**Background**

Servers keep running while their drives are exchanged. A server maker needs a 2.5-inch hot-swap drive tray: it carries one SAS or SATA drive in a front bay, and a technician swaps it from the aisle. It is a mid-priced product, but a jammed tray costs more than it saves.

**Goals**

- Swapping takes one hand, one straight line and no tools. A screwdriver may be used to fit the drive at the bench.
- The hand pushes with 15 N at most to seat the drive against 40 N of drag. On removal, the tray gives the hand similar help over at least the first 3.5 mm.
- It stays locked until released by a finger press of 8 N at most.
- Two backplane LEDs show at the front.
- The drive is earthed to the bay before its connector mates. Gaps to the trays above and below are closed against radio interference; air holes are 5 mm across at most.
- Air for 9 W at 15 K rise passes front to back.

**Constraints**

- Drives to SFF-8201, 7 to 15 mm thick; screws enter 2 mm at most. Some drives carry a 14.6 mm interposer.
- The bay takes a body 76.2 mm wide and 15 mm high, with 0.2 to 0.5 mm free each side. Behind its front edge, the plug face lies at 127.6 mm and the LEDs at 128.2 mm, 36 mm left of centre, 3.7 mm above and 0.1 mm below mid-height. A latching slot in the right wall, 6 mm long and 5 mm high, starts at 2.1 mm.
- Trays repeat every 83 mm sideways and 19 mm upward. When locked, the tray stands at most 10 mm before the bay's edge.
- Empty mass under 50 g.
- Loads: 50 N pull and 30 N push on the handle, 50 N on the release.
- Dry server room; plastic parts over 2 g to UL 94 V-0.
- 200,000 a year. The maker builds server hardware. Its presses cut, bend and emboss sheet but cannot draw it; assembly is by hand, without welding or soldering.

---

**What the bay leaves me**

A 15 mm drive fills the 15 mm height of the bay, so there is no room for a floor. The tray becomes two side rails and a front end, and the drive ties the rails together. The widest drive is 70.1 mm. I set the rails 70.2 mm apart, which leaves (76.2 − 70.2) / 2 = 3 mm for each rail.

A countersunk M3 × 4.5 screw has to live in that 3 mm. With its head 0.2 mm below the sliding face it enters the drive by 4.5 + 0.2 − 3 = 1.7 mm, inside the 2 mm limit. The front holes are 3.2 mm and locate the drive. The rear ones are 3.4 mm and take up scatter in the pitch. A second set of holes, 14.6 mm further forward, suits drives with an interposer.

Aluminium rails would be stiffer. Two solid bars of 126.2 × 15 × 3 mm weigh 31 g in aluminium and about 13 g in PC-ABS, and those 18 g would take the tray past 50 g. I choose PC-ABS V0, injection moulded. One U-shaped frame would save joints, but the pockets on the rails' inner faces would be undercuts and need slides between the rails. Separate rails are drawn across their thickness, with a small slide for the screw's seat in each flange and 1° of draft from a parting at half thickness. Their pockets are 1.5 mm deep.

**Turning 15 N into 40 N**

A plain push fails at once, since the drag alone is 40 N. I use a lever across the front, pivoted at the right, with a claw that swings out through the right rail into the bay's slot. The finger pushes about 50 mm from the pin and the claw bears at most 7.8 mm from it, so the ratio is at least 6.4. Without friction, 40 × 7.3 / 50 gives 5.8 N. With friction and the latch's ramp I estimate 12 N at a coefficient of 0.15 and 17 N at 0.3.

If the tray jams and the hand pushes with 30 N, the claw sees 30 × 50 / 7.3 = 205 N. At its root, 3.2 mm thick and about 3.2 mm deep, that is 205 × 4.3 / 5.34 = 165 MPa. PC-ABS yields near 55 MPa; die-cast zinc yields a little above 200. So the lever is zinc, copper and nickel plated.

To unplug, a heel on the lever pushes against the bay's front edge. The lever opens 65°. The heel's corner, 4.0 mm outboard of the pin and 5.8 mm before it, then lies 4.0 sin 65° − 5.8 cos 65° = 1.2 mm behind the pin. The pin sits 3.2 mm behind the bay's edge at home, so the tray moves out 4.4 mm. With a square corner, the lever's lip would swing to 44.7 mm from the centre line. The next bezel begins at 45.0 mm, and two trays can each stray 0.5 mm in their bays, so they could overlap by 0.7 mm. A bevel of 2.8 × 1.3 mm holds the lip to 43.7 mm.

The lever turns on a 1.93 mm stainless pin in a zinc bracket. The bracket's end reaches 1.3 mm into a pocket in the right rail, so a pull on the handle goes straight into that rail: 50 N on about 5 mm² is 10 MPa. A sleeve on the bracket passes through the bezel, and the screw tightens on the sleeve, so its clamping force doesn't depend on plastic that creeps.

**A button that moves the wrong way**

The button is pressed rearward, and the lever also closes rearward. A hook fixed to the button would therefore not let go. I put a small bell crank between them: its knuckle lies in the button and its hook enters a window in the lever's free end. The button's 2.4 mm of travel over an arm of 7.7 mm turns the pawl about 18°. The hook overlaps the lever by about 1.25 mm and clears it by more than 0.5 mm, even after 0.2 mm of lost motion. Its holding face is square to the lever's path and almost in line with the pawl's pin, so a pull does not cam it open. The pawl is acetal, because it slides on everything it touches, and it is far below 2 g.

The button spring has 0.4 mm wire, 3.2 mm mean diameter and 9 coils: 74,000 × 0.4⁴ / (8 × 3.2³ × 9) = 0.80 N/mm. It is compressed 3.5 mm at rest and 5.9 mm when pressed, which gives 2.8 to 4.7 N. A torsion spring round the pivot throws the lever open.

**Earth, radio noise and air**

Each rail carries a grounding spring of 0.15 mm stainless strip, bowed 0.8 mm beyond the rail. With the tray centred, the bay wall is at most 0.5 mm away and both springs touch; with the tray pushed to one side, at least one still does, and long before the connector. The front drive screws must clamp this strip. A drawn countersink is out of reach of the presses, so each eye has two bent petals, which the screw's head pinches against the rail.

A shield of the same strip sits between the bezel and the rails' flanges. Six fingers above and six below rise to 9.9 mm from mid-height. The neighbours' fingers meet them at 9.5 mm, so each gives 0.4 mm. Guards on the bezel stop them after 0.8 mm. Hexagons 3.7 mm across flats, 4.3 mm across corners, let the air through. Removing 9 W at 15 K takes about 0.5 l/s; through the roughly 170 mm² of honeycomb that lies behind the bezel's vents, that is 2.9 m/s. A tongue on the shield presses on the bracket and earths the lever.

**Bringing the light forward**

Wiring the lights to the front would need another connector at each swap. Two clear polycarbonate pipes need none. They are moulded as one piece and run in a channel inside the left rail, above the screw holes, ending flush in two bezel windows.

**Making and joining it**

At 200,000 a year, hard tools pay for every piece. The bezel is moulded in PC-ABS V0, drawn front to back, with slides above and below. The button is moulded too. Lever and bracket are hot-chamber die cast, then drilled and reamed; the bracket is also tapped. Once plated, the lever gets an air-drying PTFE film on its claw and at its free end, where the latch's ramp slides. Shield and grounding springs come from progressive dies, and both pins are cold headed with a rolled knurl. The screws are bought: one 2.2 × 7 for plastics, one M2.5 × 8 with a wafer head and locking patch, and four drive screws.

Assembly starts with the bezel. Button spring and button snap in from the front, then the pawl goes in and is pinned. The bracket follows from the front, then the lever with its spring, and the pivot pin is pressed in. The shield springs on from behind. The left rail, already holding its grounding spring and light pipe, goes on from behind and is screwed. The right rail comes last, sideways, because it must slide over the bracket's end and sleeve.

**Check against the brief**

One change named below, to the shield, is not yet in the model that follows. It holds up the release.

- One hand, straight line, no tools: met by the layout.
- Closing at 15 N: met by estimate, 12 N, as long as the PTFE film keeps the claw and the latch's ramp near a coefficient of 0.15; to be tested. At 0.3 the hand would need 17 N, and 15 N falls at about 0.24, so the film is worth one more step. The 3 N this leaves must also cover the wider shield's drag, to be tested.
- Help over the first 3.5 mm: met in travel, 4.4 mm; the hand's force is to be tested.
- Release at 8 N: the spring takes 4.7 N; friction at the hook is to be tested.
- LEDs at the front: met in position, 36 mm left of centre, at both LEDs' heights and 1 mm before them; brightness to be tested.
- Earth before the connector: met; the bows reach the bay's wall about 48 mm before the tray is home.
- Gaps closed: missed. At 19 mm pitch the fingers close the middle 56 mm, but about 10 mm at each side stays open; shielding to be tested. The rows of fingers must run on as far as the rails. For this wider shield I still have to work out tips that end above the bracket on the right, other places for the bezel's guards, and how much drag it adds. The 3 mm above and below each rail stay open for the bay's guides. At full 0.8 mm deflection I estimate 860 MPa in the fingers against a yield of 965, which is a thin margin; fatigue has to be worked out before release.
- Air holes of 5 mm: met by the honeycomb, 4.3 mm. The relief slots at the fingers' roots miss it: they are 5.1 mm long and must come down to 5 mm in the wider shield. The tongue's window is 7 mm, but the zinc bracket covers it.
- Cooling: 2.9 m/s; pressure loss to be tested.
- Drive fit and screw depth: met, 70.2 mm and 1.7 mm.
- Bay and slot: met. The rails are 76.2 mm over their outer faces and 15 mm high, the drive's plug face lies at 127.6 mm, and the claw, 3.2 mm high, bears on the slot's front edge at 2.1 mm.
- Sideways pitch: met. With centred trays, 45.0 − 43.7 = 1.3 mm is left between an open lever and its neighbour. Two trays can each stray 0.5 mm, and 1.3 − 2 × 0.5 = 0.3 mm stays free even then.
- 10 mm before the bay when locked: met, 7.8 mm.
- Mass under 50 g: met; the pieces add up to about 42 g.
- 50 N pull: 10 MPa at the rail's pocket. On the locked lever it puts up to 59 N on the pawl's hook: 59 × 1.8 / 2.9 + 59 / 10.2 = 42 MPa in the stem, and acetal yields near 65. A pull at the lever's far end also puts about 50 × 16 = 800 N·mm on its open stop, to be tested.
- 30 N push: 165 MPa at the claw; the bars beside the lever's air windows and the right flange are to be tested.
- 50 N on the button: it lands on the bezel's rear wall; to be tested.
- V-0 over 2 g: rails and bezel are of a V-0 grade, but its UL listing must also cover the left rail's thinnest wall, 0.9 mm; not shown yet.
- Dry server room: met; stainless steel, zinc and nickelled steel suit dry air.
- 200,000 a year without welding or soldering: met.
- Cost: not costed.

The weak spot still open is the empty tray. Until a drive ties them, the rails are two long cantilevers that a hand can pinch together. The server maker has to say whether trays slide in empty; if so, they need a dummy drive, which isn't in the model.

design.py (build123d, millimetres) builds the pieces and their assembly, and ends with product, the parts list, where each made piece names the folder of its shop programs. Its other words: bodies: what moves as one, the first standing still; joins: how the copies of a body hold; joints: a tree, each at 0 in the pose drawn; after: joints that move first; holds_by: the pair that keeps a setting, or hand, or load; flexible: thin and springy; stops: copies that meet at the end of a range; loops: pins that close a linkage; springs: their two ends; order: each copy with the way it comes from, and how far; show: about six seconds of the product at work; stands: false if it is held, hung or bolted down; mounted: what a wall, door or bench holds; along: threaded on before the wire is fixed; beside: lies by the product; part_of: the larger machine; yearly: how many are made in a year; spec: the ratings, loads, sizes and flows of such a product; turn: leaves its place by turning; tools: tool points with their payload. Part 1 of 2:

FILE: design.py
"""2.5-inch hot-swap drive tray."""
from math import atan, copysign, cos, degrees, radians, sin, tan

from build123d import *

# Tray frame: x = 0 midway between the rails, y = 0 at their front ends, z = 0 at half their height.

DRAFT = 1
LEAST_DRAFT = 0.6
PLAY = 0.2
SNUG = 0.05  # the play of what locates

# Drive bay, to SFF-8201: a drive 69.85 +-0.25 wide, with M3 holes 76.6 apart and 3 above its base
BAY_W, HOLE_PITCH, HOLE_UP, HOLE_D = 70.2, 76.6, 3, 3.2
FRONT_HOLES = (21.4, 36)  # the forward set leaves room for an interposer
REAR_HOLES = [y + HOLE_PITCH for y in FRONT_HOLES]
REAR_HOLE_D, REAR_SEAT_W = 3.4, 5.5  # ISO 273 medium for M3: the front holes locate, and the rear ones take up the scatter of the pitch

# Rails; both are drawn on the +x side, and the left one is mirrored
RAIL_L, RAIL_H, RAIL_T = 126.2, 15, 3
RAIL_IN = BAY_W / 2
RAIL_MID, RAIL_OUT = RAIL_IN + RAIL_T / 2, RAIL_IN + RAIL_T
TOP = RAIL_H / 2
HOLE_Z = HOLE_UP - TOP
RAIL_CHAMFER, RAIL_LEAD, REBATE = 1, (0.6, 2), 0.4
SINK_D, HEAD_SUNK = 5.1, 0.2  # the drive screws' heads lie below the faces that slide
FLANGE_TIP, FLANGE_FRONT, FLANGE_BACK = 18, 9, 11.35
SCREW_Y = FLANGE_BACK - PLAY / 2  # the heads of the flange screws
POCKET_DEPTH, POCKET_Z, POCKET_R = RAIL_T / 2, 5.7, 0.4
RIGHT_POCKETS = [((12, 62.6), -0.9), ((64.3, 94.2), -POCKET_Z), ((95.6, 104.8), -0.6), ((101.7, 104.8), -POCKET_Z)]  # y, lower edge
LEFT_POCKETS, LEFT_POCKET_Z = [(66, 84.8), (101.7, 108.8)], (-6.2, -2.6)
REAR_SLOT_Y, LEFT_SLOT_Z, RIGHT_SLOT_Z = (119, 124), (-4.9, -3.2), [(4.4, 6.1), (-6.3, -4.8)]
WINDOW_Y, WINDOW_Z, WINDOW_STEP = (4.3, 14.8), (-5.1, 4.8), (12.4, -2.5)
GUSSET, GUSSET_H = (1.2, 4), 1.8  # across and along the left rail, before its flange
MARK_Y, MARK_Z, MARK_W, MARK_DEPTH = (37.4, 113), (1, 4.8), 12, 0.25
MARK_POINT = (4.6, 1.9)
LABEL_Y, LABEL_H, LABEL_T, LABEL_R = (64.6, 78.2), 10.6, 0.1, 0.5

# Light pipes: one twin moulding, with channel, bridges and ears
PIPE_T, PIPE_H, PIPE_Z = 1.5, 1.8, (-0.1, 3.7)
PIPE_DROP_Y, PIPE_SHIFT_Y = (14.5, 4.5), (FLANGE_FRONT, 0)
CHANNEL_DEPTH, CHANNEL_Z, CHANNEL_LEAD = 1.7, (-1.2, WINDOW_Z[1]), 3
PIPE_BACK = SNUG - RAIL_IN - CHANNEL_DEPTH
BRIDGE_Y, BRIDGE_W = (22, 60, 118), 2
BRIDGE_Z = (PIPE_Z[0] + PIPE_H / 2, PIPE_Z[1] - PIPE_H / 2)
GATE_SUNK, GATE_RELIEF = 0.5, 0.4  # the middle bridge carries the gate: it is set back, and so is the channel's floor behind it
CLIP_Y, CLIP_L, CLIP_H, CLIP_T = 88.3, 4.2, 1.3, 1
EAR_H, EAR_T, TIP_LEAD = 0.7, CHANNEL_DEPTH - CLIP_T - 2 * SNUG, 0.2
LED_X, LED_Z, LED_W, LED_H = -35.1, 2.1, 2, 2.6

# Screws with a cross recess: thread, head, length
DRIVE_SCREW = (3, 5, 4.5)  # countersunk; it enters the drive 1.7, and SFF-8201 allows 2 in the thinnest
BEZEL_SCREW, HEAD_RIM = (2.2, 3.8, 7), 0.2  # countersunk
BRACKET_SCREW, WAFER_H = (2.5, 6.5, 8), 0.8  # with a flat wafer head
LYING_SCREWS = [(-78.4, 19.6, 195), (-61.6, 1.8, 272), (-77.9, -1.3, 236)]
STANDING_SCREW = (-67.2, 15.1)

# Spring strip, and the grounding springs: middle line as (x, y), free; the bay may press the bow flush with the rail
STRIP_T, STRIP_R = 0.15, 0.6
SEAT_DEPTH, TAB_DEPTH, TOE_DEPTH = HEAD_SUNK + HEAD_RIM, 0.5, 0.4
SEAT_X = RAIL_OUT - SEAT_DEPTH
LEAF_X, TAB_X, TAIL_X = SEAT_X + STRIP_T / 2, RAIL_IN + TAB_DEPTH - STRIP_T / 2, RAIL_IN + STRIP_T / 2
BOW = [(LEAF_X, 40.5), (38.8, 47.5), (37.8, 52.5), (TAIL_X, 57.2)]
TOE = [(TAIL_X, 62.2), (TAIL_X + TOE_DEPTH - STRIP_T, 63.7)]  # it presses on the rail, and leaves the dimple free to give
LEAF_PATH = [(TAB_X, 13.6), (TAB_X, 15.9), (LEAF_X, 17.1), *BOW, *TOE]
LEAF_W = 3.7
TAB_W, LOBE = 2.8, [(-3.6, LEAF_W / 2), (-2, HOLE_UP), (2, HOLE_UP), (3.6, LEAF_W / 2)]  # the edge beside an eye
TAB_SLOT_Y, TAIL_SLOT_Y = (15.3, 17.6), (51.6, 60)
# Hard strip takes no drawn cone: each eye lets the screw's head through to the rail's countersink, where it pinches two petals
PETAL_W, PETAL_REACH, PETAL_DROP, PETAL_ROOT, RELIEF = 1.8, DRIVE_SCREW[1] / 2, 0.8, 3, 0.5
DIMPLE_Y, DIMPLE_L, DIMPLE_W, DIMPLE_H = 59.8, 2.8, 1.2, 1.2 * STRIP_T

# EMI shield: middle line of its upper half as (y, z), with the fingers free; the lower fingers mirror the upper ones
SHIELD_Y = FLANGE_FRONT - STRIP_T / 2
CREST = (2.7, 9.9)
FINGER_PATH = [(SHIELD_Y, 7.7), CREST, (-0.7, 7.2), (0.7, 5.9)]
FINGER_W, FINGER_GAP_Y = 5.1, 2
FINGER_X = [(2 * i - 5) * FINGER_W for i in range(6)]
GAP_X = [x + FINGER_W for x in FINGER_X[:-1]]
SHIELD_X = FINGER_X[-1] + FINGER_W / 2
SHIELD_EAR = (33.6, 6.6)  # the ears carry the cam's thrust to the roots of the flanges
SLIT_W, CREST_SLIT_Y, ROOT_SLOT_Y = 0.8, (2.5, 6.6), (6.4, 7.9)
FINGER_SLIT_Y = (0.55, 1.9)  # it stops short of the tip's bend
SLIT_FINGERS = (FINGER_X[2], FINGER_X[4])
TONGUE_X, TONGUE_Z, TONGUE_W = 28.3, (-2.8, 3.2), 2.2  # it earths bracket and lever
HEX_AF, HEX_PITCH = 3.7, 4.2
HEX_AT = [(c * HEX_PITCH * cos(radians(30)), r * HEX_PITCH / 2) for c in range(-2, 5) for r in range(-2, 3) if (c + r) % 2 == 0]

# Bezel
BEZEL_LEFT, BEZEL_FRONT, BAND_BACK = -38, -7, -1
BEZEL_CROWN = [(BAND_BACK, TOP), (-4, 6.9), (BEZEL_FRONT, 5.6)]
BEZEL_BACK = FLANGE_FRONT - STRIP_T
WALL = 1.4
WALL_Y = BEZEL_BACK - WALL
NECK_X, NECK_Z = (-33.8, 29.9), 7
POST_X, SLANT_X, SHUT_Y = -19.6, -15.5, -3.6
SHUT_RELIEF = 0.4  # roof and floor fall back toward the pivot, so that they stop the lever only at its free end
ROOM_Z, ROOM_END_Z = 5.9, 4
RECESS_X, RECESS_Y = (-32.6, -21.5), -4.5
WELL_BACK = 2.2
GUARD_T, GUARD = 1.3, [(-0.6, NECK_Z), (2.4, 9.2), (7, 8.4), (8.6, NECK_Z)]
NECK_LEAD = 0.9, 0.7  # it spreads the shield's fingers as they go on
PAD = [(-0.8, NECK_Z), (2, 8.3), (4.8, NECK_Z)]
VENT_X, VENT_Z = ((-8, 2.8), (4.2, 17.4)), 5
LED_POCKET_X, LED_POCKET_Z = (-36.7, -33.9), (-4.4, 4.4)
PEG_X, PEG_Z, PEG_D, PEG_L = 31, 4.6, 2.2, 2

# Button, and what lies behind it
BUTTON_X, BUTTON_W, BUTTON_H, BUTTON_WALL, BUTTON_TRAVEL = -27, 8.5, 7.9, 1.1, 2.4
BUTTON_FRONT, BUTTON_BACK = -7.5, WALL_Y - BUTTON_TRAVEL
RING_D, DOME_D, RING_DEPTH = 5.6, 4.4, 0.4
BARB_Y, BARB_W, BARB_H, ARM_ROOT_Y = 3.4, 2.8, 0.6, -3.5
GATE_X, GATE_WINDOW = BUTTON_X - (BUTTON_W - BUTTON_WALL) / 2, (1.5, 2.5)  # the button's gate, on its rear edge, and the room behind it
BOSS_D, BOSS_Y, SPIGOT_D, SPIGOT_L = 4.4, 2.9, 2.4, 1.5
COIL_D, COIL_WIRE, COIL_TURNS, COIL_FREE = 3.6, 0.4, 9, 12.5
COIL_Y = BUTTON_FRONT + WALL
COIL_L = BOSS_Y - COIL_Y

# Pawl: a bell crank, with a knuckle in the button and a hook in the lever
PAWL_AT, PAWL_PIN_HOLE, PAWL_BORE, PAWL_HUB_D, PAWL_H, PAWL_ARM_H = (-15.6, 4.2), 1.5, 1.6, 3.8, 6, 3
THRUST_X, THRUST_Z, NEST_Z = -13.2, 4.2, 3.3  # the hub turns between two pads
KNUCKLE_AT, KNUCKLE_D = (-23.3, PAWL_AT[1] - BUTTON_TRAVEL / 2), 1.8
PAWL_SWING = 2 * degrees(atan(BUTTON_TRAVEL / 2 / (PAWL_AT[0] - KNUCKLE_AT[0])))
HOOK_Y, HOOK_TIP, STEM_X = (-4.5, -2.5), -15.3, (-18.6, -16.9)
CATCH_Y, CATCH_H = (HOOK_Y[0] - 0.3, HOOK_Y[1] + PLAY + SNUG), PAWL_H + 1.4
PAWL_ROOM_X, PAWL_ROOM_Z, PAWL_ROOM_FRONT, PAWL_ROOM_CORNER = (-21.5, -19), (-4.9, 4.9), -4.6, 1.2

# Lever
PIVOT, OPEN_ANGLE = (32.8, 2.2), 65
LEVER_RIGHT, LEVER_FRONT, VENT_FACE, TIP_X = 37.8, -8.8, -5.6, POST_X + 0.3
LEVER_FACE = [(TIP_X + 0.1, LEVER_FRONT), (-17, LEVER_FRONT), (-14.2, VENT_FACE), (11.4, VENT_FACE), (15.3, LEVER_FRONT),
              (35, LEVER_FRONT), (LEVER_RIGHT, -7.5)]  # the bevel at the lip keeps the open lever clear of the next tray
HEEL = (36.8, -6.5)  # the step behind the lever's lip; the corner behind it bears on the bay and pushes the tray out
LEVER_BACK = [(LEVER_RIGHT, SHUT_Y), (SLANT_X + 0.3, SHUT_Y), (TIP_X, BEZEL_FRONT)]
LEVER_CROWN = [(SHUT_Y, 7.3), (-6.2, 6.95), (LEVER_FRONT, 5.9)]
GRILLE_X, GRILLE_Z, GRILLE_BACK, GRILLE_LEAD = (-16.6, 14.4), 5.5, -1, 0.3
PANE_X, PANE_Z = [(-14.6, -9.7), (-8, -2.2), (-0.5, 5.3), (7, 12.8)], 4.8
TAG_X, TAG_Z, TAG_DEPTH, TAG_CORNER = (21, 34), 4.7, 0.3, 1.6
CORE_X, CORE_DEPTH = ((16, 23), (25, 28.6)), 3.4
HUB_D, HUB_H = 6, 3.2  # a slim arm, cast with the lever
ARBOR_D, ARBOR_H = 3.6, 9.5
# The maker's bay: its wall stands 0.2 to 0.5 from the rail and begins level with the back of the bezel's band; 2.1 behind that edge
# begins a slot 6 long and 5 high for the claw; the lever swings out 5.6 before the wall, which suits trays 83 apart
CLAW, CLAW_WAY = [(1, -1.1), (7.8, -1.1), (7.8, 0.3), (1, 2.8)], HUB_H + 1  # about the pivot
CLAW_SLOT_Y = (-1, 9.7)  # in the right rail
CLAW_TIP = PIVOT[0] + CLAW[1][0]

# Pivot bracket, pin and lever spring
BASE_X, BASE_Y, BASE_Z = (18, RAIL_MID - PLAY), 5.4, 5.6  # its outer end hooks into the right rail
FORK_X, FORK_FRONT, FORK_Z = (NECK_X[1] + PLAY, RAIL_IN - PLAY), -1.5, (4.8, 6.6)
NUT_X, NUT_D, NUT_Y = 23.5, 5, 0.4
SLEEVE_D, SLEEVE_Y = 4.2, SCREW_Y - WAFER_H  # the screw is tightened on this sleeve, and not on plastic
KEY_X, KEY_TAPER = 32.2, 5  # a peg in a short slot keeps the bracket from turning about its screw
PIN_HOLE = 2
WIRE_D, WIND_R, WIND_PITCH, WIND_Z, SPRING_ROOM = 0.5, 2.25, 0.55, 1.9, 0.5
LEG_ANGLES, PRELOAD = (20, 172), 20  # the legs on the lever and on the bracket
WRAP = 4 * 360 + LEG_ANGLES[1] - LEG_ANGLES[0]

# Headed pins: shank, knurl and head, each as diameter and length; the knurl is drawn plain, over its crests
PIVOT_PIN = (1.93, 13), (2.09, 1.4), (3, 0.6)  # the shank leaves room for the plating in the lever's bore
PAWL_PIN = (1.45, 13.4), (1.58, 1.6), (2.2, 0.5)
PAWL_PIN_Z = NECK_Z - PAWL_PIN[2][1]
PIN_Z = FORK_Z[1] - (WALL_Y - PIVOT[1] - PIVOT_PIN[2][0] / 2) * tan(radians(DRAFT))

# Where the shield meets bezel and bracket
SHIELD_HOLES = [(BUTTON_X, 0, HOLE_D), (-PEG_X, PEG_Z, PEG_D + PLAY), (NUT_X, 0, SLEEVE_D + PLAY)]
TONGUE_PATH = [(SHIELD_Y, TONGUE_Z[1] + 1), (SHIELD_Y, TONGUE_Z[1]), (WALL_Y + STRIP_T / 2, TONGUE_Z[0])]


def across(y):
    """The plane at y, seen from the front; a positive extrusion comes forward."""
    return Plane.XZ.offset(-y)


def along(x):
    """The plane at x, with y and z as its axes."""
    return Plane.YZ.offset(x)


def about(middle, size):
    return middle - size / 2, middle + size / 2


def span(u, v, r=0, mode=Mode.ADD):
    """A rectangle in the current sketch, from its limits along both axes."""
    with Locations((sum(u) / 2, sum(v) / 2)):
        if r:
            RectangleRounded(u[1] - u[0], v[1] - v[0], r, mode=mode)
        else:
            Rectangle(u[1] - u[0], v[1] - v[0], mode=mode)


def outline(points, mode=Mode.ADD):
    """A polygon in the current sketch."""
    area = sum(a[0] * b[1] - a[1] * b[0] for a, b in zip(points, points[1:] + points[:1]))
    Polygon(*(points if area > 0 else points[::-1]), align=None, mode=mode)


def both_ways(half):
    """The points of an upper half, followed by their mirror images."""
    return half + [(u, -v) for u, v in reversed(half)]


def crowned(crown):
    """The side view of bezel or lever, arched above and below, as a bar across the tray."""
    points = both_ways(crown)
    with BuildPart() as bar:
        with BuildSketch(Plane.YZ) as side:
            with BuildLine():
                ThreePointArc(points[:3])
                Line(points[2:4])
                ThreePointArc(points[3:])
                Line(points[5], points[0])
            make_face()
            fillet(side.vertices().group_by(Axis.X)[0], 0.7)
        extrude(amount=BAY_W, both=True)
    return bar.part


def countersink(d, head, rim=0):
    """The cutter of a 90 degree countersunk hole that enters at z = 0 and runs to -z."""
    with BuildPart() as cutter:
        with BuildSketch(Plane.XZ):
            outline([(0, 1), (head / 2, 1), (head / 2, -rim), (d / 2, (d - head) / 2 - rim), (d / 2, -RAIL_T), (0, -RAIL_T)])
        revolve()
    return cutter.part


def pockets(x, depth, places, r=0):
    """The cutter of drafted pockets in a rail's face at x, each given by its limits in y and z."""
    with BuildPart() as cutter:
        with BuildSketch(along(x)):
            for y, z in places:
                span(y, z, r)
        extrude(amount=depth, taper=DRAFT)
    return cutter.part


def slots(places):
    """The cutters of slots through a rail, drafted from both faces."""
    return [pockets(RAIL_IN, RAIL_T / 2, places), pockets(RAIL_OUT, -RAIL_T / 2, places)]


def petal_grooves():
    """The cutter that takes a countersink one strip's thickness deeper under two petals."""
    with BuildPart() as cutter:
        add(countersink(DRIVE_SCREW[0], DRIVE_SCREW[1] + 3 * STRIP_T))
        Box(PETAL_W + PLAY, 2 * SINK_D, 2 * RAIL_T, mode=Mode.INTERSECT)
    return cutter.part


def rail():
    """What both rails have: bar, flange, drive holes and the seat of the grounding spring."""
    seat_z, tab_z = about(HOLE_Z, LEAF_W + PLAY), about(HOLE_Z, TAB_W + PLAY)
    root, tip = [TOP - (RAIL_MID - x) * tan(radians(DRAFT)) for x in (RAIL_IN, FLANGE_TIP)]
    with BuildPart() as part:
        with BuildSketch(along(RAIL_MID)) as side:
            span((0, RAIL_L), (-TOP, TOP))
            chamfer(side.vertices(), RAIL_CHAMFER * 0.6)
        extrude(amount=RAIL_T / 2, both=True, taper=DRAFT)
        # A chamfer behind the bezel, and the lead-in that finds the bay
        with BuildSketch():
            outline([(RAIL_OUT - RAIL_CHAMFER, 0), (RAIL_OUT, 0), (RAIL_OUT, RAIL_CHAMFER)])
            outline([(RAIL_OUT - RAIL_LEAD[0], RAIL_L), (RAIL_OUT, RAIL_L), (RAIL_OUT, RAIL_L - RAIL_LEAD[1])])
        extrude(amount=TOP, both=True, mode=Mode.SUBTRACT)
        with BuildSketch(along(RAIL_OUT)):
            span((0, RAIL_L), (TOP - REBATE, TOP))
        extrude(amount=-REBATE, mode=Mode.SUBTRACT)
        # Flange
        with BuildSketch(across(FLANGE_BACK)) as flange:
            outline(both_ways([(RAIL_IN, root), (FLANGE_TIP, tip)]))
            fillet(flange.vertices().group_by(Axis.X)[0], 0.8)
        extrude(amount=FLANGE_BACK - FLANGE_FRONT)
        # Seat of the grounding spring, with a slot for its tab, room under its bow and a window for its tail
        with BuildSketch(along(RAIL_OUT)):
            span((TAB_SLOT_Y[0], TAIL_SLOT_Y[0]), seat_z)
            for y in FRONT_HOLES:
                edge = [(y + u + copysign(PLAY, u), HOLE_Z + v + PLAY / 2) for u, v in LOBE]
                outline(edge + [(edge[-1][0], -TOP - 1), (edge[0][0], -TOP - 1)])
        extrude(amount=-SEAT_DEPTH, taper=DRAFT, mode=Mode.SUBTRACT)
        add(pockets(RAIL_OUT, -RAIL_T / 2, [(TAB_SLOT_Y, tab_z), ((BOW[0][1], TAIL_SLOT_Y[1]), seat_z)]), mode=Mode.SUBTRACT)
        add(pockets(RAIL_IN, RAIL_T / 2, [(TAB_SLOT_Y, tab_z), (TAIL_SLOT_Y, seat_z)]), mode=Mode.SUBTRACT)
        add(pockets(RAIL_IN, TAB_DEPTH, [((LEAF_PATH[0][1] - PLAY, TAB_SLOT_Y[1]), tab_z)]), mode=Mode.SUBTRACT)
        add(pockets(RAIL_IN, TOE_DEPTH, [((TAIL_SLOT_Y[0], TOE[1][1] + 1), seat_z)]), mode=Mode.SUBTRACT)
        # Seats for the heads of the rear screws, open to the lower edge
        with BuildSketch(along(RAIL_OUT)), Locations([(y, -TOP) for y in REAR_HOLES]):
            SlotCenterToCenter(2 * HOLE_UP, REAR_SEAT_W, rotation=90)
        extrude(amount=-SEAT_DEPTH, taper=DRAFT, mode=Mode.SUBTRACT)
        # Drive holes, all with the same full countersink; the front ones have grooves for the spring's petals
        for holes, d in ((FRONT_HOLES, HOLE_D), (REAR_HOLES, REAR_HOLE_D)):
            with Locations([Location((SEAT_X, y, HOLE_Z), (0, 90, 0)) for y in holes]):
                add(countersink(d, DRIVE_SCREW[1]), mode=Mode.SUBTRACT)
        with Locations([Location((SEAT_X, y, HOLE_Z), (0, 90, 0)) for y in FRONT_HOLES]):
            add(petal_grooves(), mode=Mode.SUBTRACT)
    return part.part


def pipe_channel():
    """The channel along the inside of the left rail; the pipes slide in from the front, and its mouth squeezes their ears together."""
    (low, high), mouth, sill = CHANNEL_Z, WINDOW_Y[1], WINDOW_STEP[1]
    with BuildPart() as cutter:
        with BuildSketch(along(RAIL_IN)):
            outline([(mouth - 1, sill + PLAY), (mouth + CHANNEL_LEAD, low), (RAIL_L + 1, low), (RAIL_L + 1, high), (mouth - 1, high)])
            span((-1, WINDOW_Y[0] + 1), WINDOW_Z)
        extrude(amount=CHANNEL_DEPTH, taper=DRAFT)
        add(pockets(RAIL_IN + CHANNEL_DEPTH, GATE_RELIEF, [(about(BRIDGE_Y[1], BRIDGE_W + 1), BRIDGE_Z)], POCKET_R))
    return cutter.part

def pipe_window():
    """The window at the front of the left rail; a sill in it carries the lower third of the flange."""
    (y0, y1), (z0, z1), (step_y, step_z) = WINDOW_Y, WINDOW_Z, WINDOW_STEP
    with BuildPart() as cutter:
        for y, depth in ((step_y, RAIL_T - CHANNEL_DEPTH), (FLANGE_FRONT, RAIL_T)):
            with BuildSketch(along(RAIL_OUT)):
                outline([(y0, z0), (y, z0), (y, step_z), (y1, step_z), (y1, z1), (y0, z1)])
            extrude(amount=-depth, taper=DRAFT)
    return cutter.part


def clip_windows():
    """Two windows that leave a lip on each side of the channel, for the light pipe's ears."""
    low, high = CHANNEL_Z
    return pockets(RAIL_OUT, CLIP_T - RAIL_T, [(about(CLIP_Y, CLIP_L), z) for z in ((low - CLIP_H, low + PLAY), (high - PLAY, high + CLIP_H))])

def make_left_rail():
    with BuildPart() as part:
        add(rail())
        add([pipe_channel(), pipe_window(), clip_windows(), *slots([(REAR_SLOT_Y, LEFT_SLOT_Z)])], mode=Mode.SUBTRACT)
        add(pockets(RAIL_IN, POCKET_DEPTH, [(y, LEFT_POCKET_Z) for y in LEFT_POCKETS], POCKET_R), mode=Mode.SUBTRACT)
        # Gussets above and below the window, and the flange's holes for screw and peg
        with BuildSketch(Plane.XY.offset(WINDOW_Z[1] + PLAY), Plane.XY.offset(WINDOW_Z[0] - PLAY - GUSSET_H)):
            outline([(RAIL_IN, FLANGE_FRONT), (RAIL_IN - GUSSET[0], FLANGE_FRONT), (RAIL_IN, FLANGE_FRONT - GUSSET[1])])
        extrude(amount=GUSSET_H)
        with Locations(Location((-BUTTON_X, SCREW_Y, 0), (-90, 0, 0))):
            add(countersink(BEZEL_SCREW[0] + 0.3, BEZEL_SCREW[1] + 0.2, HEAD_RIM - 0.1), mode=Mode.SUBTRACT)
        with BuildSketch(across(FLANGE_FRONT)), Locations((PEG_X, PEG_Z)):
            Circle((PEG_D + SNUG) / 2)
        extrude(amount=-RAIL_T, mode=Mode.SUBTRACT)
        # Sunk fields that point at the holes for a SAS drive
        with BuildSketch(along(RAIL_OUT)):
            for y in MARK_Y:
                span(about(y, MARK_W), MARK_Z, 0.5)
                outline([(y, MARK_Z[0] - MARK_POINT[1])] + [(u, MARK_Z[0]) for u in about(y, MARK_POINT[0])])
        extrude(amount=-MARK_DEPTH, mode=Mode.SUBTRACT)
        mirror(about=Plane.YZ, mode=Mode.REPLACE)
    return part.part


def claw_slot():
    return pockets(RAIL_OUT, -RAIL_T, [(CLAW_SLOT_Y, about(0, CLAW_WAY))])


def make_right_rail():
    with BuildPart() as part:
        add(rail())
        add(pockets(RAIL_IN, POCKET_DEPTH, [(y, (low, POCKET_Z)) for y, low in RIGHT_POCKETS], POCKET_R), mode=Mode.SUBTRACT)
        with BuildSketch(along(RAIL_IN)):
            span((RIGHT_POCKETS[0][0][0], RAIL_L), (TOP - REBATE, TOP))
        extrude(amount=REBATE, mode=Mode.SUBTRACT)
        add([claw_slot(), *slots([(REAR_SLOT_Y, z) for z in RIGHT_SLOT_Z])], mode=Mode.SUBTRACT)
        # Room for the lever spring, and the pocket in which the bracket hooks and passes on the lever's pull
        add(pockets(RAIL_IN, SPRING_ROOM, [((-1, WALL_Y), (0, FORK_Z[0] + 2 * PLAY))]), mode=Mode.SUBTRACT)
        add(pockets(RAIL_IN, POCKET_DEPTH, [((BASE_Y - SNUG, WALL_Y + PLAY), about(0, 2 * BASE_Z + PLAY))]), mode=Mode.SUBTRACT)
        # The flange slides sideways onto the bracket's sleeve, and the screw's head in its seat keeps it there
        with BuildSketch(across(FLANGE_BACK)), Locations((FLANGE_TIP, 0)):
            SlotCenterToCenter(2 * (NUT_X - FLANGE_TIP), SLEEVE_D + 2 * SNUG)
        extrude(amount=FLANGE_BACK - FLANGE_FRONT, mode=Mode.SUBTRACT)
        with BuildSketch(across(FLANGE_BACK)), Locations((NUT_X, 0)):
            Circle((BRACKET_SCREW[1] + PLAY) / 2)
        extrude(amount=FLANGE_BACK - SLEEVE_Y, mode=Mode.SUBTRACT)
    return part.part


def make_label():
    with BuildPart() as part:
        with BuildSketch():
            RectangleRounded(LABEL_Y[1] - LABEL_Y[0], LABEL_H, LABEL_R)
        extrude(amount=LABEL_T)
    return part.part


def jog(y0, v0, y1, v1):
    """An S of two arcs in the current line, level at both ends."""
    middle = ((y0 + y1) / 2, (v0 + v1) / 2)
    TangentArc((y0, v0), middle, tangent=(y1 - y0, 0))
    TangentArc((y1, v1), middle, tangent=(y0 - y1, 0))


def pipe_view(rear, front, bend_y):
    """One view of a light pipe, as (y, v): its limits in the rail, an S, its limits in the bezel."""
    with BuildSketch() as view:
        with BuildLine():
            Polyline((bend_y[0], rear[0]), (RAIL_L, rear[0]), (RAIL_L, rear[1]), (bend_y[0], rear[1]))
            Polyline((bend_y[1], front[0]), (BEZEL_FRONT, front[0]), (BEZEL_FRONT, front[1]), (bend_y[1], front[1]))
            for v0, v1 in zip(rear, front):
                jog(bend_y[0], v0, bend_y[1], v1)
        make_face()
    return view.sketch


def make_light_pipe():
    with BuildPart() as part:
        with BuildSketch(along(PIPE_BACK)):
            for z, led_z in zip(PIPE_Z, (-LED_Z, LED_Z)):
                add(pipe_view(about(z, PIPE_H), about(led_z, LED_H - PLAY), PIPE_DROP_Y))
            for y in BRIDGE_Y:
                span(about(y, BRIDGE_W), PIPE_Z)
        extrude(amount=RAIL_T)
        with BuildSketch(Plane((0, 0, 0), (0, 1, 0), (0, 0, -1))):
            add(pipe_view((PIPE_BACK, PIPE_BACK + PIPE_T), about(LED_X, LED_W - PLAY), PIPE_SHIFT_Y))
        extrude(amount=TOP, both=True, mode=Mode.INTERSECT)
        chamfer(part.edges().group_by(Axis.Y)[0], TIP_LEAD)
        # Ears that snap behind the rail's lips
        with BuildSketch(along(PIPE_BACK)):
            for z, way in zip(PIPE_Z, (-1, 1)):
                span(about(CLIP_Y, CLIP_L - 2 * PLAY), about(z + way * (PIPE_H + EAR_H) / 2, EAR_H))
        extrude(amount=EAR_T)
        # The middle bridge is set back, so that the gate's vestige slides clear of the rail
        with BuildSketch(along(PIPE_BACK)):
            span(about(BRIDGE_Y[1], BRIDGE_W), BRIDGE_Z)
        extrude(amount=GATE_SUNK, mode=Mode.SUBTRACT)
    return part.part


def strip(plane, path, width):
    """Spring strip, bent along a middle line that lies in the plane."""
    with BuildPart() as bent:
        with BuildSketch(plane):
            with BuildLine():
                FilletPolyline(path, radius=STRIP_R + STRIP_T / 2)
            trace(line_width=STRIP_T)
        extrude(amount=width / 2, both=True)
    return bent.part


def petal_path(y, way):
    """The middle line of the petal before (-1) or behind (1) the eye at y."""
    return [(LEAF_X, y + way * (PETAL_ROOT + PLAY)), (LEAF_X, y + way * PETAL_REACH), (LEAF_X - PETAL_DROP, y + way * (PETAL_REACH - PETAL_DROP))]


def make_grounding_spring():
    """About the line through its two eyes, so that it serves either rail."""
    with BuildPart() as part:
        add(strip(Plane.XY, LEAF_PATH, 2 * HOLE_UP))
        with BuildSketch(along(RAIL_IN - 1)):
            span((0, RAIL_L), about(0, TAB_W))
            span((FRONT_HOLES[0], RAIL_L), about(0, LEAF_W))
            with Locations([(y, 0) for y in FRONT_HOLES]):
                outline(both_ways(LOBE))
                Circle(SINK_D / 2, mode=Mode.SUBTRACT)
                Rectangle(2 * PETAL_ROOT, PETAL_W + 2 * RELIEF, mode=Mode.SUBTRACT)
        extrude(amount=2 * RAIL_T, mode=Mode.INTERSECT)
        add([strip(Plane.XY, petal_path(y, way), PETAL_W) for y in FRONT_HOLES for way in (-1, 1)])
        # The dimple that touches the drive
        for lower, mode in ((0, Mode.ADD), (STRIP_T, Mode.SUBTRACT)):
            with BuildSketch(along(RAIL_IN + lower)), Locations((DIMPLE_Y, 0)):
                SlotOverall(DIMPLE_L + 2 * DIMPLE_H, DIMPLE_W + 2 * DIMPLE_H)
            extrude(amount=-DIMPLE_H, taper=45, mode=mode)
    return part.part


def tongue_window():
    """The limits in x and z of the opening round the shield's tongue."""
    return about(TONGUE_X, TONGUE_W + 2 * RELIEF), (TONGUE_Z[0] - RELIEF, TONGUE_Z[1] + RELIEF)


def make_shield():
    with BuildPart() as part:
        add(strip(Plane.YZ, both_ways(FINGER_PATH[::-1]), 2 * SHIELD_X))
        with BuildSketch(across(FLANGE_FRONT)):
            span((-SHIELD_EAR[0], SHIELD_EAR[0]), (-SHIELD_EAR[1], SHIELD_EAR[1]))
        extrude(amount=STRIP_T)
        # Gaps between the fingers, and the slits that let each flex by itself
        with BuildSketch():
            for x in GAP_X:
                span(about(x, FINGER_W), (BAND_BACK, FINGER_GAP_Y), 0.3)
                span(about(x, FINGER_W), ROOT_SLOT_Y, 0.3)
            for x in FINGER_X[1:-1]:
                span(about(x, SLIT_W), CREST_SLIT_Y, 0.3)
        extrude(amount=CREST[1] + 1, both=True, mode=Mode.SUBTRACT)
        with BuildSketch(Plane.XY.offset(NECK_Z), Plane.XY.offset(-NECK_Z - 3)):
            for x in SLIT_FINGERS:
                span(about(x, SLIT_W), FINGER_SLIT_Y, 0.3)
        extrude(amount=3, mode=Mode.SUBTRACT)
        # Honeycomb, and holes for screw, peg, sleeve and tongue
        with BuildSketch(across(FLANGE_FRONT)):
            with Locations(HEX_AT):
                RegularPolygon(HEX_AF / 2, 6, major_radius=False)
            for x, z, d in SHIELD_HOLES:
                with Locations((x, z)):
                    Circle(d / 2)
            span(*tongue_window())
        extrude(amount=STRIP_T, mode=Mode.SUBTRACT)
        # The tongue reaches through the bezel's rear wall and presses on the bracket
        add(strip(along(TONGUE_X), TONGUE_PATH, TONGUE_W))
    return part.part


def bezel_rooms():
    """The rooms that open to the front: the lever's, and the bore of the button."""
    with BuildPart() as cutter:
        with BuildSketch(across(BEZEL_FRONT)):
            outline(both_ways([(POST_X, ROOM_END_Z), (SLANT_X, ROOM_Z), (RAIL_OUT, ROOM_Z)]))
            span(about(BUTTON_X, BUTTON_W + 0.5), about(0, BUTTON_H + 0.5), 0.5)
        extrude(amount=BEZEL_FRONT - WALL_Y, taper=LEAST_DRAFT)
        # Pads in roof and floor hold the pawl's pin, and a nest on each lines the hub up with it
        with BuildSketch(across(WALL_Y)):
            for z in ((THRUST_Z, TOP), (-TOP, -THRUST_Z)):
                span((PAWL_ROOM_X[0], THRUST_X), z)
        extrude(amount=WALL_Y - WELL_BACK, taper=LEAST_DRAFT, mode=Mode.SUBTRACT)
        with BuildSketch(Plane.XY.offset(NEST_Z), Plane.XY.offset(-TOP)):
            span((PAWL_ROOM_X[0], PAWL_AT[0]), (PAWL_AT[1] + 2 * PLAY, WALL_Y))
            with Locations(PAWL_AT):
                Circle((PAWL_HUB_D + PLAY) / 2, mode=Mode.SUBTRACT)
        extrude(amount=TOP - NEST_Z, mode=Mode.SUBTRACT)
    return cutter.part


def pawl_room():
    """The room for the pawl's hook, cored from behind; its corner follows the hook's swing."""
    with BuildPart() as cutter:
        with BuildSketch(across(BEZEL_BACK)):
            span(PAWL_ROOM_X, PAWL_ROOM_Z)
        extrude(amount=BEZEL_BACK - PAWL_ROOM_FRONT, taper=LEAST_DRAFT)
        chamfer(cutter.edges().group_by(Axis.Y)[0].sort_by(Axis.X)[0], PAWL_ROOM_CORNER)
    return cutter.part


def make_bezel():
    lean = (BEZEL_BACK - BAND_BACK) * tan(radians(DRAFT))
    with BuildPart() as part:
        # Front band, with the recess round the button
        with BuildSketch() as plan:
            outline([(BEZEL_LEFT, BAND_BACK), (BEZEL_LEFT + 0.15, BEZEL_FRONT), (RECESS_X[0] - 0.2, BEZEL_FRONT),
                     (RECESS_X[0], RECESS_Y), (RECESS_X[1] - 0.3, RECESS_Y), (RECESS_X[1], BEZEL_FRONT),
                     (POST_X, BEZEL_FRONT), (SLANT_X, SHUT_Y), (NECK_X[1], SHUT_Y + SHUT_RELIEF), (NECK_X[1], BAND_BACK)])
            fillet(plan.vertices().filter_by(lambda v: v.Y < SHUT_Y - PLAY and v.X < POST_X - PLAY), 0.5)
        extrude(amount=TOP, both=True)
        add(crowned(BEZEL_CROWN), mode=Mode.INTERSECT)
        # Neck and rear wall
        with BuildSketch():
            outline([(NECK_X[0], BAND_BACK), (NECK_X[1], BAND_BACK), (NECK_X[1], WALL_Y), (FORK_X[1], WALL_Y),
                     (FORK_X[1], BEZEL_BACK), (NECK_X[0] + lean, BEZEL_BACK)])
        extrude(amount=NECK_Z, both=True)
        with BuildSketch(Plane.YZ):
            for z, way in ((NECK_Z, -1), (-NECK_Z, 1)):
                outline([(BEZEL_BACK, z), (BEZEL_BACK - NECK_LEAD[0], z), (BEZEL_BACK, z + way * NECK_LEAD[1])])
        extrude(amount=NECK_X[1] - GUARD_T, both=True, mode=Mode.SUBTRACT)
        # Guards that keep the fingers from being crushed, and pads that stiffen roof and floor between the wells
        with BuildSketch(along(-NECK_X[1]), along(NECK_X[1] - GUARD_T)) as guard:
            outline(both_ways(GUARD))
            fillet(guard.vertices().filter_by(lambda v: abs(v.Y) > NECK_Z + PLAY), 2)
        extrude(amount=GUARD_T)
        pad_w = FINGER_W - 4 * PLAY
        with BuildSketch(*[along(x - pad_w / 2) for x in GAP_X]) as pad:
            outline(both_ways(PAD))
            fillet(pad.vertices().filter_by(lambda v: abs(v.Y) > NECK_Z + PLAY), 4)
        extrude(amount=pad_w)
        add(bezel_rooms(), mode=Mode.SUBTRACT)
        # Wells for the finger tips, windows for the button's barbs, and the seat of the pawl's pin
        with BuildSketch(Plane.XY.offset(BUTTON_H / 2), Plane.XY.offset(-TOP)):
            for x in FINGER_X:
                span(about(x, FINGER_W + 2 * PLAY), (BAND_BACK, WELL_BACK))
            span(about(BUTTON_X, BARB_W + 2 * PLAY), (BARB_Y, WALL_Y))
            with Locations(PAWL_AT):
                Circle(PAWL_PIN_HOLE / 2)
        extrude(amount=TOP - BUTTON_H / 2, mode=Mode.SUBTRACT)
        with BuildSketch(Plane.XY.offset(PAWL_PIN_Z)), Locations(PAWL_AT):
            Circle((PAWL_PIN[2][0] + PLAY) / 2)
        extrude(amount=TOP - PAWL_PIN_Z, mode=Mode.SUBTRACT)
        # Screw boss, which also seats the button's spring, and the peg for the left flange
        with BuildSketch(across(WALL_Y)), Locations((BUTTON_X, 0)):
            Circle(BOSS_D / 2)
        extrude(amount=WALL_Y - BOSS_Y, taper=DRAFT)
        with BuildSketch(across(BOSS_Y)), Locations((BUTTON_X, 0)):
            Circle(SPIGOT_D / 2)
        extrude(amount=SPIGOT_L, taper=5)
        with BuildSketch(across(BEZEL_BACK)), Locations((BUTTON_X, 0)):
            Circle(0.4 * BEZEL_SCREW[0])
        extrude(amount=BEZEL_BACK - BOSS_Y - 0.7, mode=Mode.SUBTRACT)
        with BuildSketch(across(BEZEL_BACK)), Locations((-PEG_X, PEG_Z)):
            Circle(PEG_D / 2)
        extrude(amount=-PEG_L, taper=DRAFT)
        # Through the rear wall: vents, the ways of claw and tongue, room for the button's gate, and the bracket's sleeve and peg
        with BuildSketch(across(BEZEL_BACK)):
            for x in VENT_X:
                span(x, (-VENT_Z, VENT_Z), 0.5)
            span((PIVOT[0], RAIL_OUT), about(0, CLAW_WAY))
            span(*tongue_window(), 0.5)
            with Locations((GATE_X, 0)):
                RectangleRounded(*GATE_WINDOW, 0.3)
            with Locations((NUT_X, 0)):
                Circle(SLEEVE_D / 2 + SNUG)
            with Locations((KEY_X, PEG_Z)):
                SlotCenterToCenter(PLAY, PEG_D + SNUG)
        extrude(amount=WALL, mode=Mode.SUBTRACT)
        # Room for the pawl's hook and arm, from behind
        add(pawl_room(), mode=Mode.SUBTRACT)
        with BuildSketch(across(BEZEL_BACK)):
            span((KNUCKLE_AT[0], POST_X), about(0, PAWL_ARM_H + 2 * PLAY))
        extrude(amount=BEZEL_BACK - KNUCKLE_AT[1] + 1.4, taper=LEAST_DRAFT, mode=Mode.SUBTRACT)
        # Pocket and windows for the light pipes
        with BuildSketch(across(BAND_BACK)):
            span(LED_POCKET_X, LED_POCKET_Z, 0.5)
        extrude(amount=BAND_BACK - BEZEL_FRONT - WALL, taper=DRAFT, mode=Mode.SUBTRACT)
        with BuildSketch(across(BEZEL_FRONT)), Locations((LED_X, LED_Z), (LED_X, -LED_Z)):
            RectangleRounded(LED_W, LED_H, 0.15)
        extrude(amount=-WALL, mode=Mode.SUBTRACT)
    return part.part


def button_body():
    with BuildPart() as body:
        with BuildSketch(across(BUTTON_BACK)):
            span(about(BUTTON_X, BUTTON_W), about(0, BUTTON_H), 0.5)
        extrude(amount=BUTTON_BACK - BUTTON_FRONT, taper=LEAST_DRAFT)
    return body.part

def make_button():
    inner_w, half_h = BUTTON_W - 2 * BUTTON_WALL, BUTTON_H / 2
    with BuildPart() as part:
        add(button_body())
        fillet(part.faces().sort_by(Axis.Y)[0].edges(), 0.25)
        with BuildSketch(across(BUTTON_BACK)):
            span(about(BUTTON_X, inner_w), about(0, BUTTON_H - 2 * BUTTON_WALL))
        extrude(amount=BUTTON_BACK - COIL_Y, taper=LEAST_DRAFT, mode=Mode.SUBTRACT)
        with BuildSketch(across(COIL_Y)), Locations((BUTTON_X, 0)):
            Circle(SPIGOT_D / 2)
        extrude(amount=-SPIGOT_L, taper=5)
        # Two snap arms, freed by slits, with barbs
        with BuildSketch(across(BUTTON_BACK)):
            span(about(BUTTON_X, inner_w - 2 * PLAY), about(0, BUTTON_H + 1))
            span(about(BUTTON_X, BARB_W), about(0, BUTTON_H + 1), mode=Mode.SUBTRACT)
        extrude(amount=BUTTON_BACK - ARM_ROOT_Y, taper=LEAST_DRAFT, mode=Mode.SUBTRACT)
        with BuildSketch(along(BUTTON_X)):
            for up in (1, -1):
                outline([(y, up * (half_h + h)) for y, h in ((BARB_Y, -PLAY), (BARB_Y, BARB_H), (BARB_Y + 0.4, BARB_H), (BUTTON_BACK, -PLAY))])
        extrude(amount=BARB_W / 2, both=True)
        # Window for the pawl's knuckle
        with BuildSketch(along(BUTTON_X + BUTTON_W / 2)):
            span(about(KNUCKLE_AT[1], KNUCKLE_D + PLAY), about(0, PAWL_ARM_H + 2 * PLAY))
        extrude(amount=-BUTTON_WALL - PLAY, mode=Mode.SUBTRACT)
        # A sunk dome for the finger tip
        with BuildSketch(Plane((BUTTON_X, BUTTON_FRONT, 0))):
            with BuildLine():
                TangentArc((0, 0.05), (DOME_D / 2, RING_DEPTH), tangent=(1, 0))
                Polyline((DOME_D / 2, RING_DEPTH), (RING_D / 2, 0), (0, 0), (0, 0.05))
            make_face()
        revolve(axis=Axis((BUTTON_X, 0, 0), (0, 1, 0)), mode=Mode.SUBTRACT)
    return part.part


def make_pawl():
    (px, py), (kx, ky), (front, catch) = PAWL_AT, KNUCKLE_AT, HOOK_Y
    with BuildPart() as part:
        with BuildSketch() as hook:
            outline([(HOOK_TIP, catch), (HOOK_TIP, catch - 0.5), (STEM_X[1], front), (STEM_X[0], front), (STEM_X[0], 0),
                     (px - 1.7, py), (px + 1.2, py - 1), (STEM_X[1], 0), (STEM_X[1], catch)])
            fillet(hook.vertices().sort_by_distance((STEM_X[1], catch, 0))[0], GRILLE_X[0] - STEM_X[1])
        extrude(amount=PAWL_H / 2, both=True)
        with BuildSketch(), Locations(PAWL_AT):
            Circle(PAWL_HUB_D / 2)
        extrude(amount=THRUST_Z - PLAY / 2, both=True, taper=LEAST_DRAFT)
        with BuildSketch():
            outline([(px, py + 1.3), (kx, ky + 0.6), (kx, ky - 0.6), (px, py - 1.3)])
            with Locations(KNUCKLE_AT):
                Circle(KNUCKLE_D / 2)
        extrude(amount=PAWL_ARM_H / 2, both=True)
        with Locations(PAWL_AT):
            Hole(PAWL_BORE / 2)
    return part.part


def lever_panes():
    with BuildPart() as cutter:
        with BuildSketch(across(LEVER_FRONT)):
            for x in PANE_X:
                span(x, (-PANE_Z, PANE_Z), 0.8)
        extrude(amount=LEVER_FRONT - GRILLE_BACK, taper=1.5)
    return cutter.part


def catch_pocket():
    """The window in the lever's free end that the hook enters."""
    with BuildPart() as cutter:
        with BuildSketch(along(POST_X)):
            span(CATCH_Y, about(0, CATCH_H), 0.3)
        extrude(amount=PANE_X[0][0] + 1 - POST_X, taper=DRAFT)
    return cutter.part


def lever_cores():
    """Two pockets in the lever's back; the spring bears on the rib between them."""
    with BuildPart() as cutter:
        with BuildSketch(across(SHUT_Y)):
            for x in CORE_X:
                span(x, (-GRILLE_Z, GRILLE_Z), 1.2)
        extrude(amount=CORE_DEPTH, taper=5)
        fillet(cutter.edges().group_by(Axis.Y)[0], 0.5)
    return cutter.part


def hub_relief():
    """The room round the hub and behind the heel, which widens upward and downward."""
    with BuildPart() as cutter:
        for z in (0, TOP):
            grow = z * tan(radians(DRAFT))
            left, right, rear = PIVOT[0] - HUB_D / 2 - PLAY - grow, CLAW_TIP + 2, WALL_Y
            with BuildSketch(Plane.XY.offset(z)):
                outline([(left, SHUT_Y - grow), (HEEL[0] - grow, SHUT_Y - grow), (HEEL[0] - grow, HEEL[1] - grow),
                         (right, HEEL[1] - grow), (right, rear), (left, rear)])
        loft()
        mirror(about=Plane.XY)
    return cutter.part


def make_lever(drilled=True):
    px, py = PIVOT
    with BuildPart() as part:
        with BuildSketch() as plan:
            outline(LEVER_FACE + LEVER_BACK)
            for corners, r in ((LEVER_FACE[2:4], 3), (LEVER_FACE[4:5], 1.5), (LEVER_FACE[:2] + LEVER_FACE[5:], 0.5)):
                fillet(plan.vertices().filter_by(lambda v: (round(v.X, 3), round(v.Y, 3)) in corners), r)
        extrude(amount=TOP, both=True)
        add(crowned(LEVER_CROWN), mode=Mode.INTERSECT)
        # Grille: a box behind the face, four panes, and the catch
        with BuildSketch(across(HOOK_Y[0] - 0.5)):
            outline(both_ways([(GRILLE_X[0], GRILLE_Z - 0.6), (GRILLE_X[0] + 1.4, GRILLE_Z), (GRILLE_X[1], GRILLE_Z)]))
        extrude(amount=HOOK_Y[0] - 0.5 - GRILLE_BACK, taper=DRAFT)
        chamfer(part.edges().group_by(Axis.Y)[-1].filter_by(Axis.X), GRILLE_LEAD)
        add([lever_panes(), catch_pocket()], mode=Mode.SUBTRACT)
        # Sunk field for a capacity label
        with BuildSketch(across(LEVER_FRONT)) as tag:
            outline([(TAG_X[0], TAG_Z), (TAG_X[0], TAG_CORNER - TAG_Z), (TAG_X[0] + TAG_CORNER, -TAG_Z), (TAG_X[1], -TAG_Z), (TAG_X[1], TAG_Z)])
            fillet(tag.vertices(), 0.5)
        extrude(amount=-TAG_DEPTH, mode=Mode.SUBTRACT)
        add([lever_cores(), hub_relief()], mode=Mode.SUBTRACT)
        # Hub, the spring's arbor, and the claw that enters a slot in the maker's own bay
        with BuildSketch() as hub:
            span(about(px, HUB_D), (SHUT_Y - PLAY, py))
            with Locations(PIVOT):
                Circle(HUB_D / 2)
                outline(CLAW)
            fillet(hub.vertices().group_by(Axis.X)[-1], 0.5)
        extrude(amount=HUB_H / 2, both=True)
        with BuildSketch(), Locations(PIVOT):
            Circle(ARBOR_D / 2 + 0.05)
        extrude(amount=ARBOR_H / 2, both=True, taper=DRAFT)
        if drilled:
            with Locations(PIVOT):
                Hole(PIN_HOLE / 2)
    return part.part


def make_bracket(drilled=True):
    with BuildPart() as part:
        with BuildSketch(across(WALL_Y)):
            span(BASE_X, (-BASE_Z, BASE_Z), 0.8)
        extrude(amount=WALL_Y - BASE_Y, taper=DRAFT)
        chamfer(part.faces().sort_by(Axis.Y)[0].edges(), 0.3)
        with BuildSketch(across(BASE_Y)), Locations((NUT_X, 0)):
            Circle(NUT_D / 2 + 0.1)
        extrude(amount=BASE_Y - NUT_Y, taper=1.5)
        fillet(part.edges(Select.LAST).filter_by(GeomType.CIRCLE).sort_by(Axis.Y)[-1], 0.5)
        # Sleeve and peg
        with BuildSketch(across(WALL_Y)), Locations((NUT_X, 0)):
            Circle(SLEEVE_D / 2)
        extrude(amount=WALL_Y - SLEEVE_Y, taper=DRAFT)
        with BuildSketch(across(WALL_Y)), Locations((KEY_X, PEG_Z)):
            Circle(PEG_D / 2)
        extrude(amount=PLAY - WALL, taper=KEY_TAPER)
        # Fork
        with BuildSketch(across(WALL_Y)):
            span(FORK_X, (-FORK_Z[1], FORK_Z[1]))
        extrude(amount=WALL_Y - FORK_FRONT, taper=DRAFT)
        chamfer(part.edges().group_by(Axis.Y)[0].sort_by(Axis.X)[-1], 1)
        with BuildSketch(along(FORK_X[0] - 1)) as gap:
            outline(both_ways([(BASE_Y, FORK_Z[0]), (FORK_FRONT, FORK_Z[0] + PLAY)]))
            fillet(gap.vertices().group_by(Axis.X)[-1], 0.5)
        extrude(amount=RAIL_T + HUB_D, mode=Mode.SUBTRACT)
        # The open lever's claw comes to rest on the side of this notch
        with BuildSketch(), Locations(Location(PIVOT, OPEN_ANGLE)):
            outline(CLAW[2:] + [(u, -HUB_D) for u, _ in CLAW[:2]])
        extrude(amount=CLAW_WAY / 2, both=True, mode=Mode.SUBTRACT)
        if drilled:
            with Locations(PIVOT):
                Hole(PIN_HOLE / 2)
            with Locations(across(SLEEVE_Y)), Locations((NUT_X, 0)):
                Hole(BRACKET_SCREW[0] / 2)
    return part.part


def pin_profile(shank, knurl, head):
    """A headed pin's half section as (r, z), with z = 0 under the head."""
    (r, length), (knurl_r, knurl_l), (head_r, head_h) = [(d / 2, along_z) for d, along_z in (shank, knurl, head)]
    return [(0, -length), (r - 0.2, -length), (r, 0.35 - length), (r, -knurl_l - 0.15), (knurl_r, -knurl_l),
            (knurl_r, 0), (head_r, 0), (head_r, head_h - 0.3), (head_r - 0.4, head_h), (0, head_h)]


def pin(sizes):
    with BuildPart() as part:
        with BuildSketch(Plane.XZ):
            outline(pin_profile(*sizes))
        revolve()
    return part.part


def make_pivot_pin():
    return pin(PIVOT_PIN)


def make_pawl_pin():
    return pin(PAWL_PIN)


def spring_path():
    """The lever spring's wire about the pivot: the leg on the lever, the coil, the leg on the bracket."""
    coil = Helix(WIND_PITCH, WIND_PITCH * WRAP / 360, WIND_R, center=(0, 0, WIND_Z), mode=Mode.PRIVATE).rotate(Axis.Z, LEG_ANGLES[0] - 90)
    ends = []
    for at, seat_y, way in ((0, SHUT_Y, -1), (1, BASE_Y, 1)):
        root, heading = coil @ at, Vector(way, 0).rotate(Axis.Z, LEG_ANGLES[at])
        reach = seat_y - PIVOT[1] - way * WIRE_D / 2 * abs(heading.X) - root.Y
        ends.append(root + heading * (reach / heading.Y))
    return [Edge.make_line(ends[0], coil @ 0), coil.edge(), Edge.make_line(coil @ 1, ends[1])]


def make_lever_spring():
    path = spring_path()
    with BuildPart() as part:
        with BuildSketch(Plane(path[0] @ 0, z_dir=path[0] % 0)):
            Circle(WIRE_D / 2)
        sweep(path=Wire(path), is_frenet=False)
    return part.part


def make_button_spring():
    with BuildPart() as part:
        with BuildSketch():
            Circle(COIL_D / 2)
            Circle(COIL_D / 2 - COIL_WIRE, mode=Mode.SUBTRACT)
        extrude(amount=COIL_L)
    return part.part


def under_head(d, head, wafer):
    return wafer or HEAD_RIM + (head - d) / 2


def make_screw(d, head, length, wafer=0):
    """Countersunk, or with a wafer head of that height; its origin is the middle of the head's top."""
    tip = -length - wafer
    with BuildPart() as part:
        with BuildSketch(Plane.XZ):
            outline([(0, 0), (head / 2, 0), (head / 2, -(wafer or HEAD_RIM)), (d / 2, -under_head(d, head, wafer)), (d / 2, tip + 0.3),
                     (d / 2 - 0.3, tip), (0, tip)])
        revolve()
        with BuildSketch(Plane.XZ, Plane.YZ):
            outline([(-0.55 * d, 0), (-0.17 * d, -0.5 * d), (0.17 * d, -0.5 * d), (0.55 * d, 0)])
        extrude(amount=0.13 * d, both=True, mode=Mode.SUBTRACT)
    return part.part


def lying(x, y, heading):
    d, head, length = DRIVE_SCREW
    tilt = atan((head - d) / 2 / (length - 0.3 - HEAD_RIM))
    return Pos(x, y, head / 2 * cos(tilt) + HEAD_RIM * sin(tilt)) * Rot(0, 0, heading) * Rot(0, 90 - degrees(tilt), 0) * Rot(0, 0, 45)


LIFT = CREST[1]
TRAY = Pos(0, 0, LIFT)

if __name__ == "__main__":
    leaf, drive_screw = make_grounding_spring(), make_screw(*DRIVE_SCREW)
    assembly = Compound(children=[
        TRAY * make_bezel(),  # Bezel-1
        TRAY * make_left_rail(),  # Left rail-1
        TRAY * make_right_rail(),  # Right rail-1
        TRAY * make_shield(),  # EMI shield-1
        TRAY * make_light_pipe(),  # Light pipe-1
        TRAY * Location((0, 0, HOLE_Z), (0, 180, 0)) * leaf,  # Grounding spring-1
        TRAY * Location((0, 0, HOLE_Z)) * leaf,  # Grounding spring-2
        TRAY * along(RAIL_IN + POCKET_DEPTH - LABEL_T).location * Pos(sum(LABEL_Y) / 2, 0) * make_label(),  # Label-1
        TRAY * make_lever(),  # Lever-1
        TRAY * make_bracket(),  # Pivot bracket-1
        TRAY * Location((*PIVOT, PIN_Z)) * make_pivot_pin(),  # Pivot pin-1
        TRAY * Location(PIVOT) * make_lever_spring(),  # Lever spring-1
        TRAY * make_button(),  # Button-1
        TRAY * Location((BUTTON_X, COIL_Y, 0), (-90, 0, 0)) * make_button_spring(),  # Button spring-1
        TRAY * make_pawl(),  # Latch pawl-1
        TRAY * Location((*PAWL_AT, PAWL_PIN_Z)) * make_pawl_pin(),  # Pawl pin-1
        TRAY * Location((BUTTON_X, SCREW_Y, 0), (-90, 0, 0)) * make_screw(*BEZEL_SCREW),  # Bezel screw-1
        TRAY * Location((NUT_X, SCREW_Y, 0), (-90, 0, 0)) * make_screw(*BRACKET_SCREW, WAFER_H),  # Bracket screw-1
        *[lying(*place) * drive_screw for place in LYING_SCREWS],  # Drive screw
        Location((*STANDING_SCREW, DRIVE_SCREW[2])) * drive_screw,  # Drive screw-4
    ])


def thread(screw, pitch, wafer=0):
    d, head, length = screw
    return [{"male": True, "d": d, "pitch": pitch, "from": [0, 0, -under_head(d, head, wafer)], "to": [0, 0, -length - wafer]}]


LEG_TIPS = [list(tip + Vector(*PIVOT, LIFT)) for tip in (spring_path()[0] @ 0, spring_path()[2] @ 1)]
SPARES = [f"Drive screw-{i + 1}" for i in range(4)]
FRONT, REAR, UP = [0, -1, 0], [0, 1, 0], [0, 0, 1]

product = {
    "name": "2.5-inch hot-swap drive tray",
    "yearly": 200000,
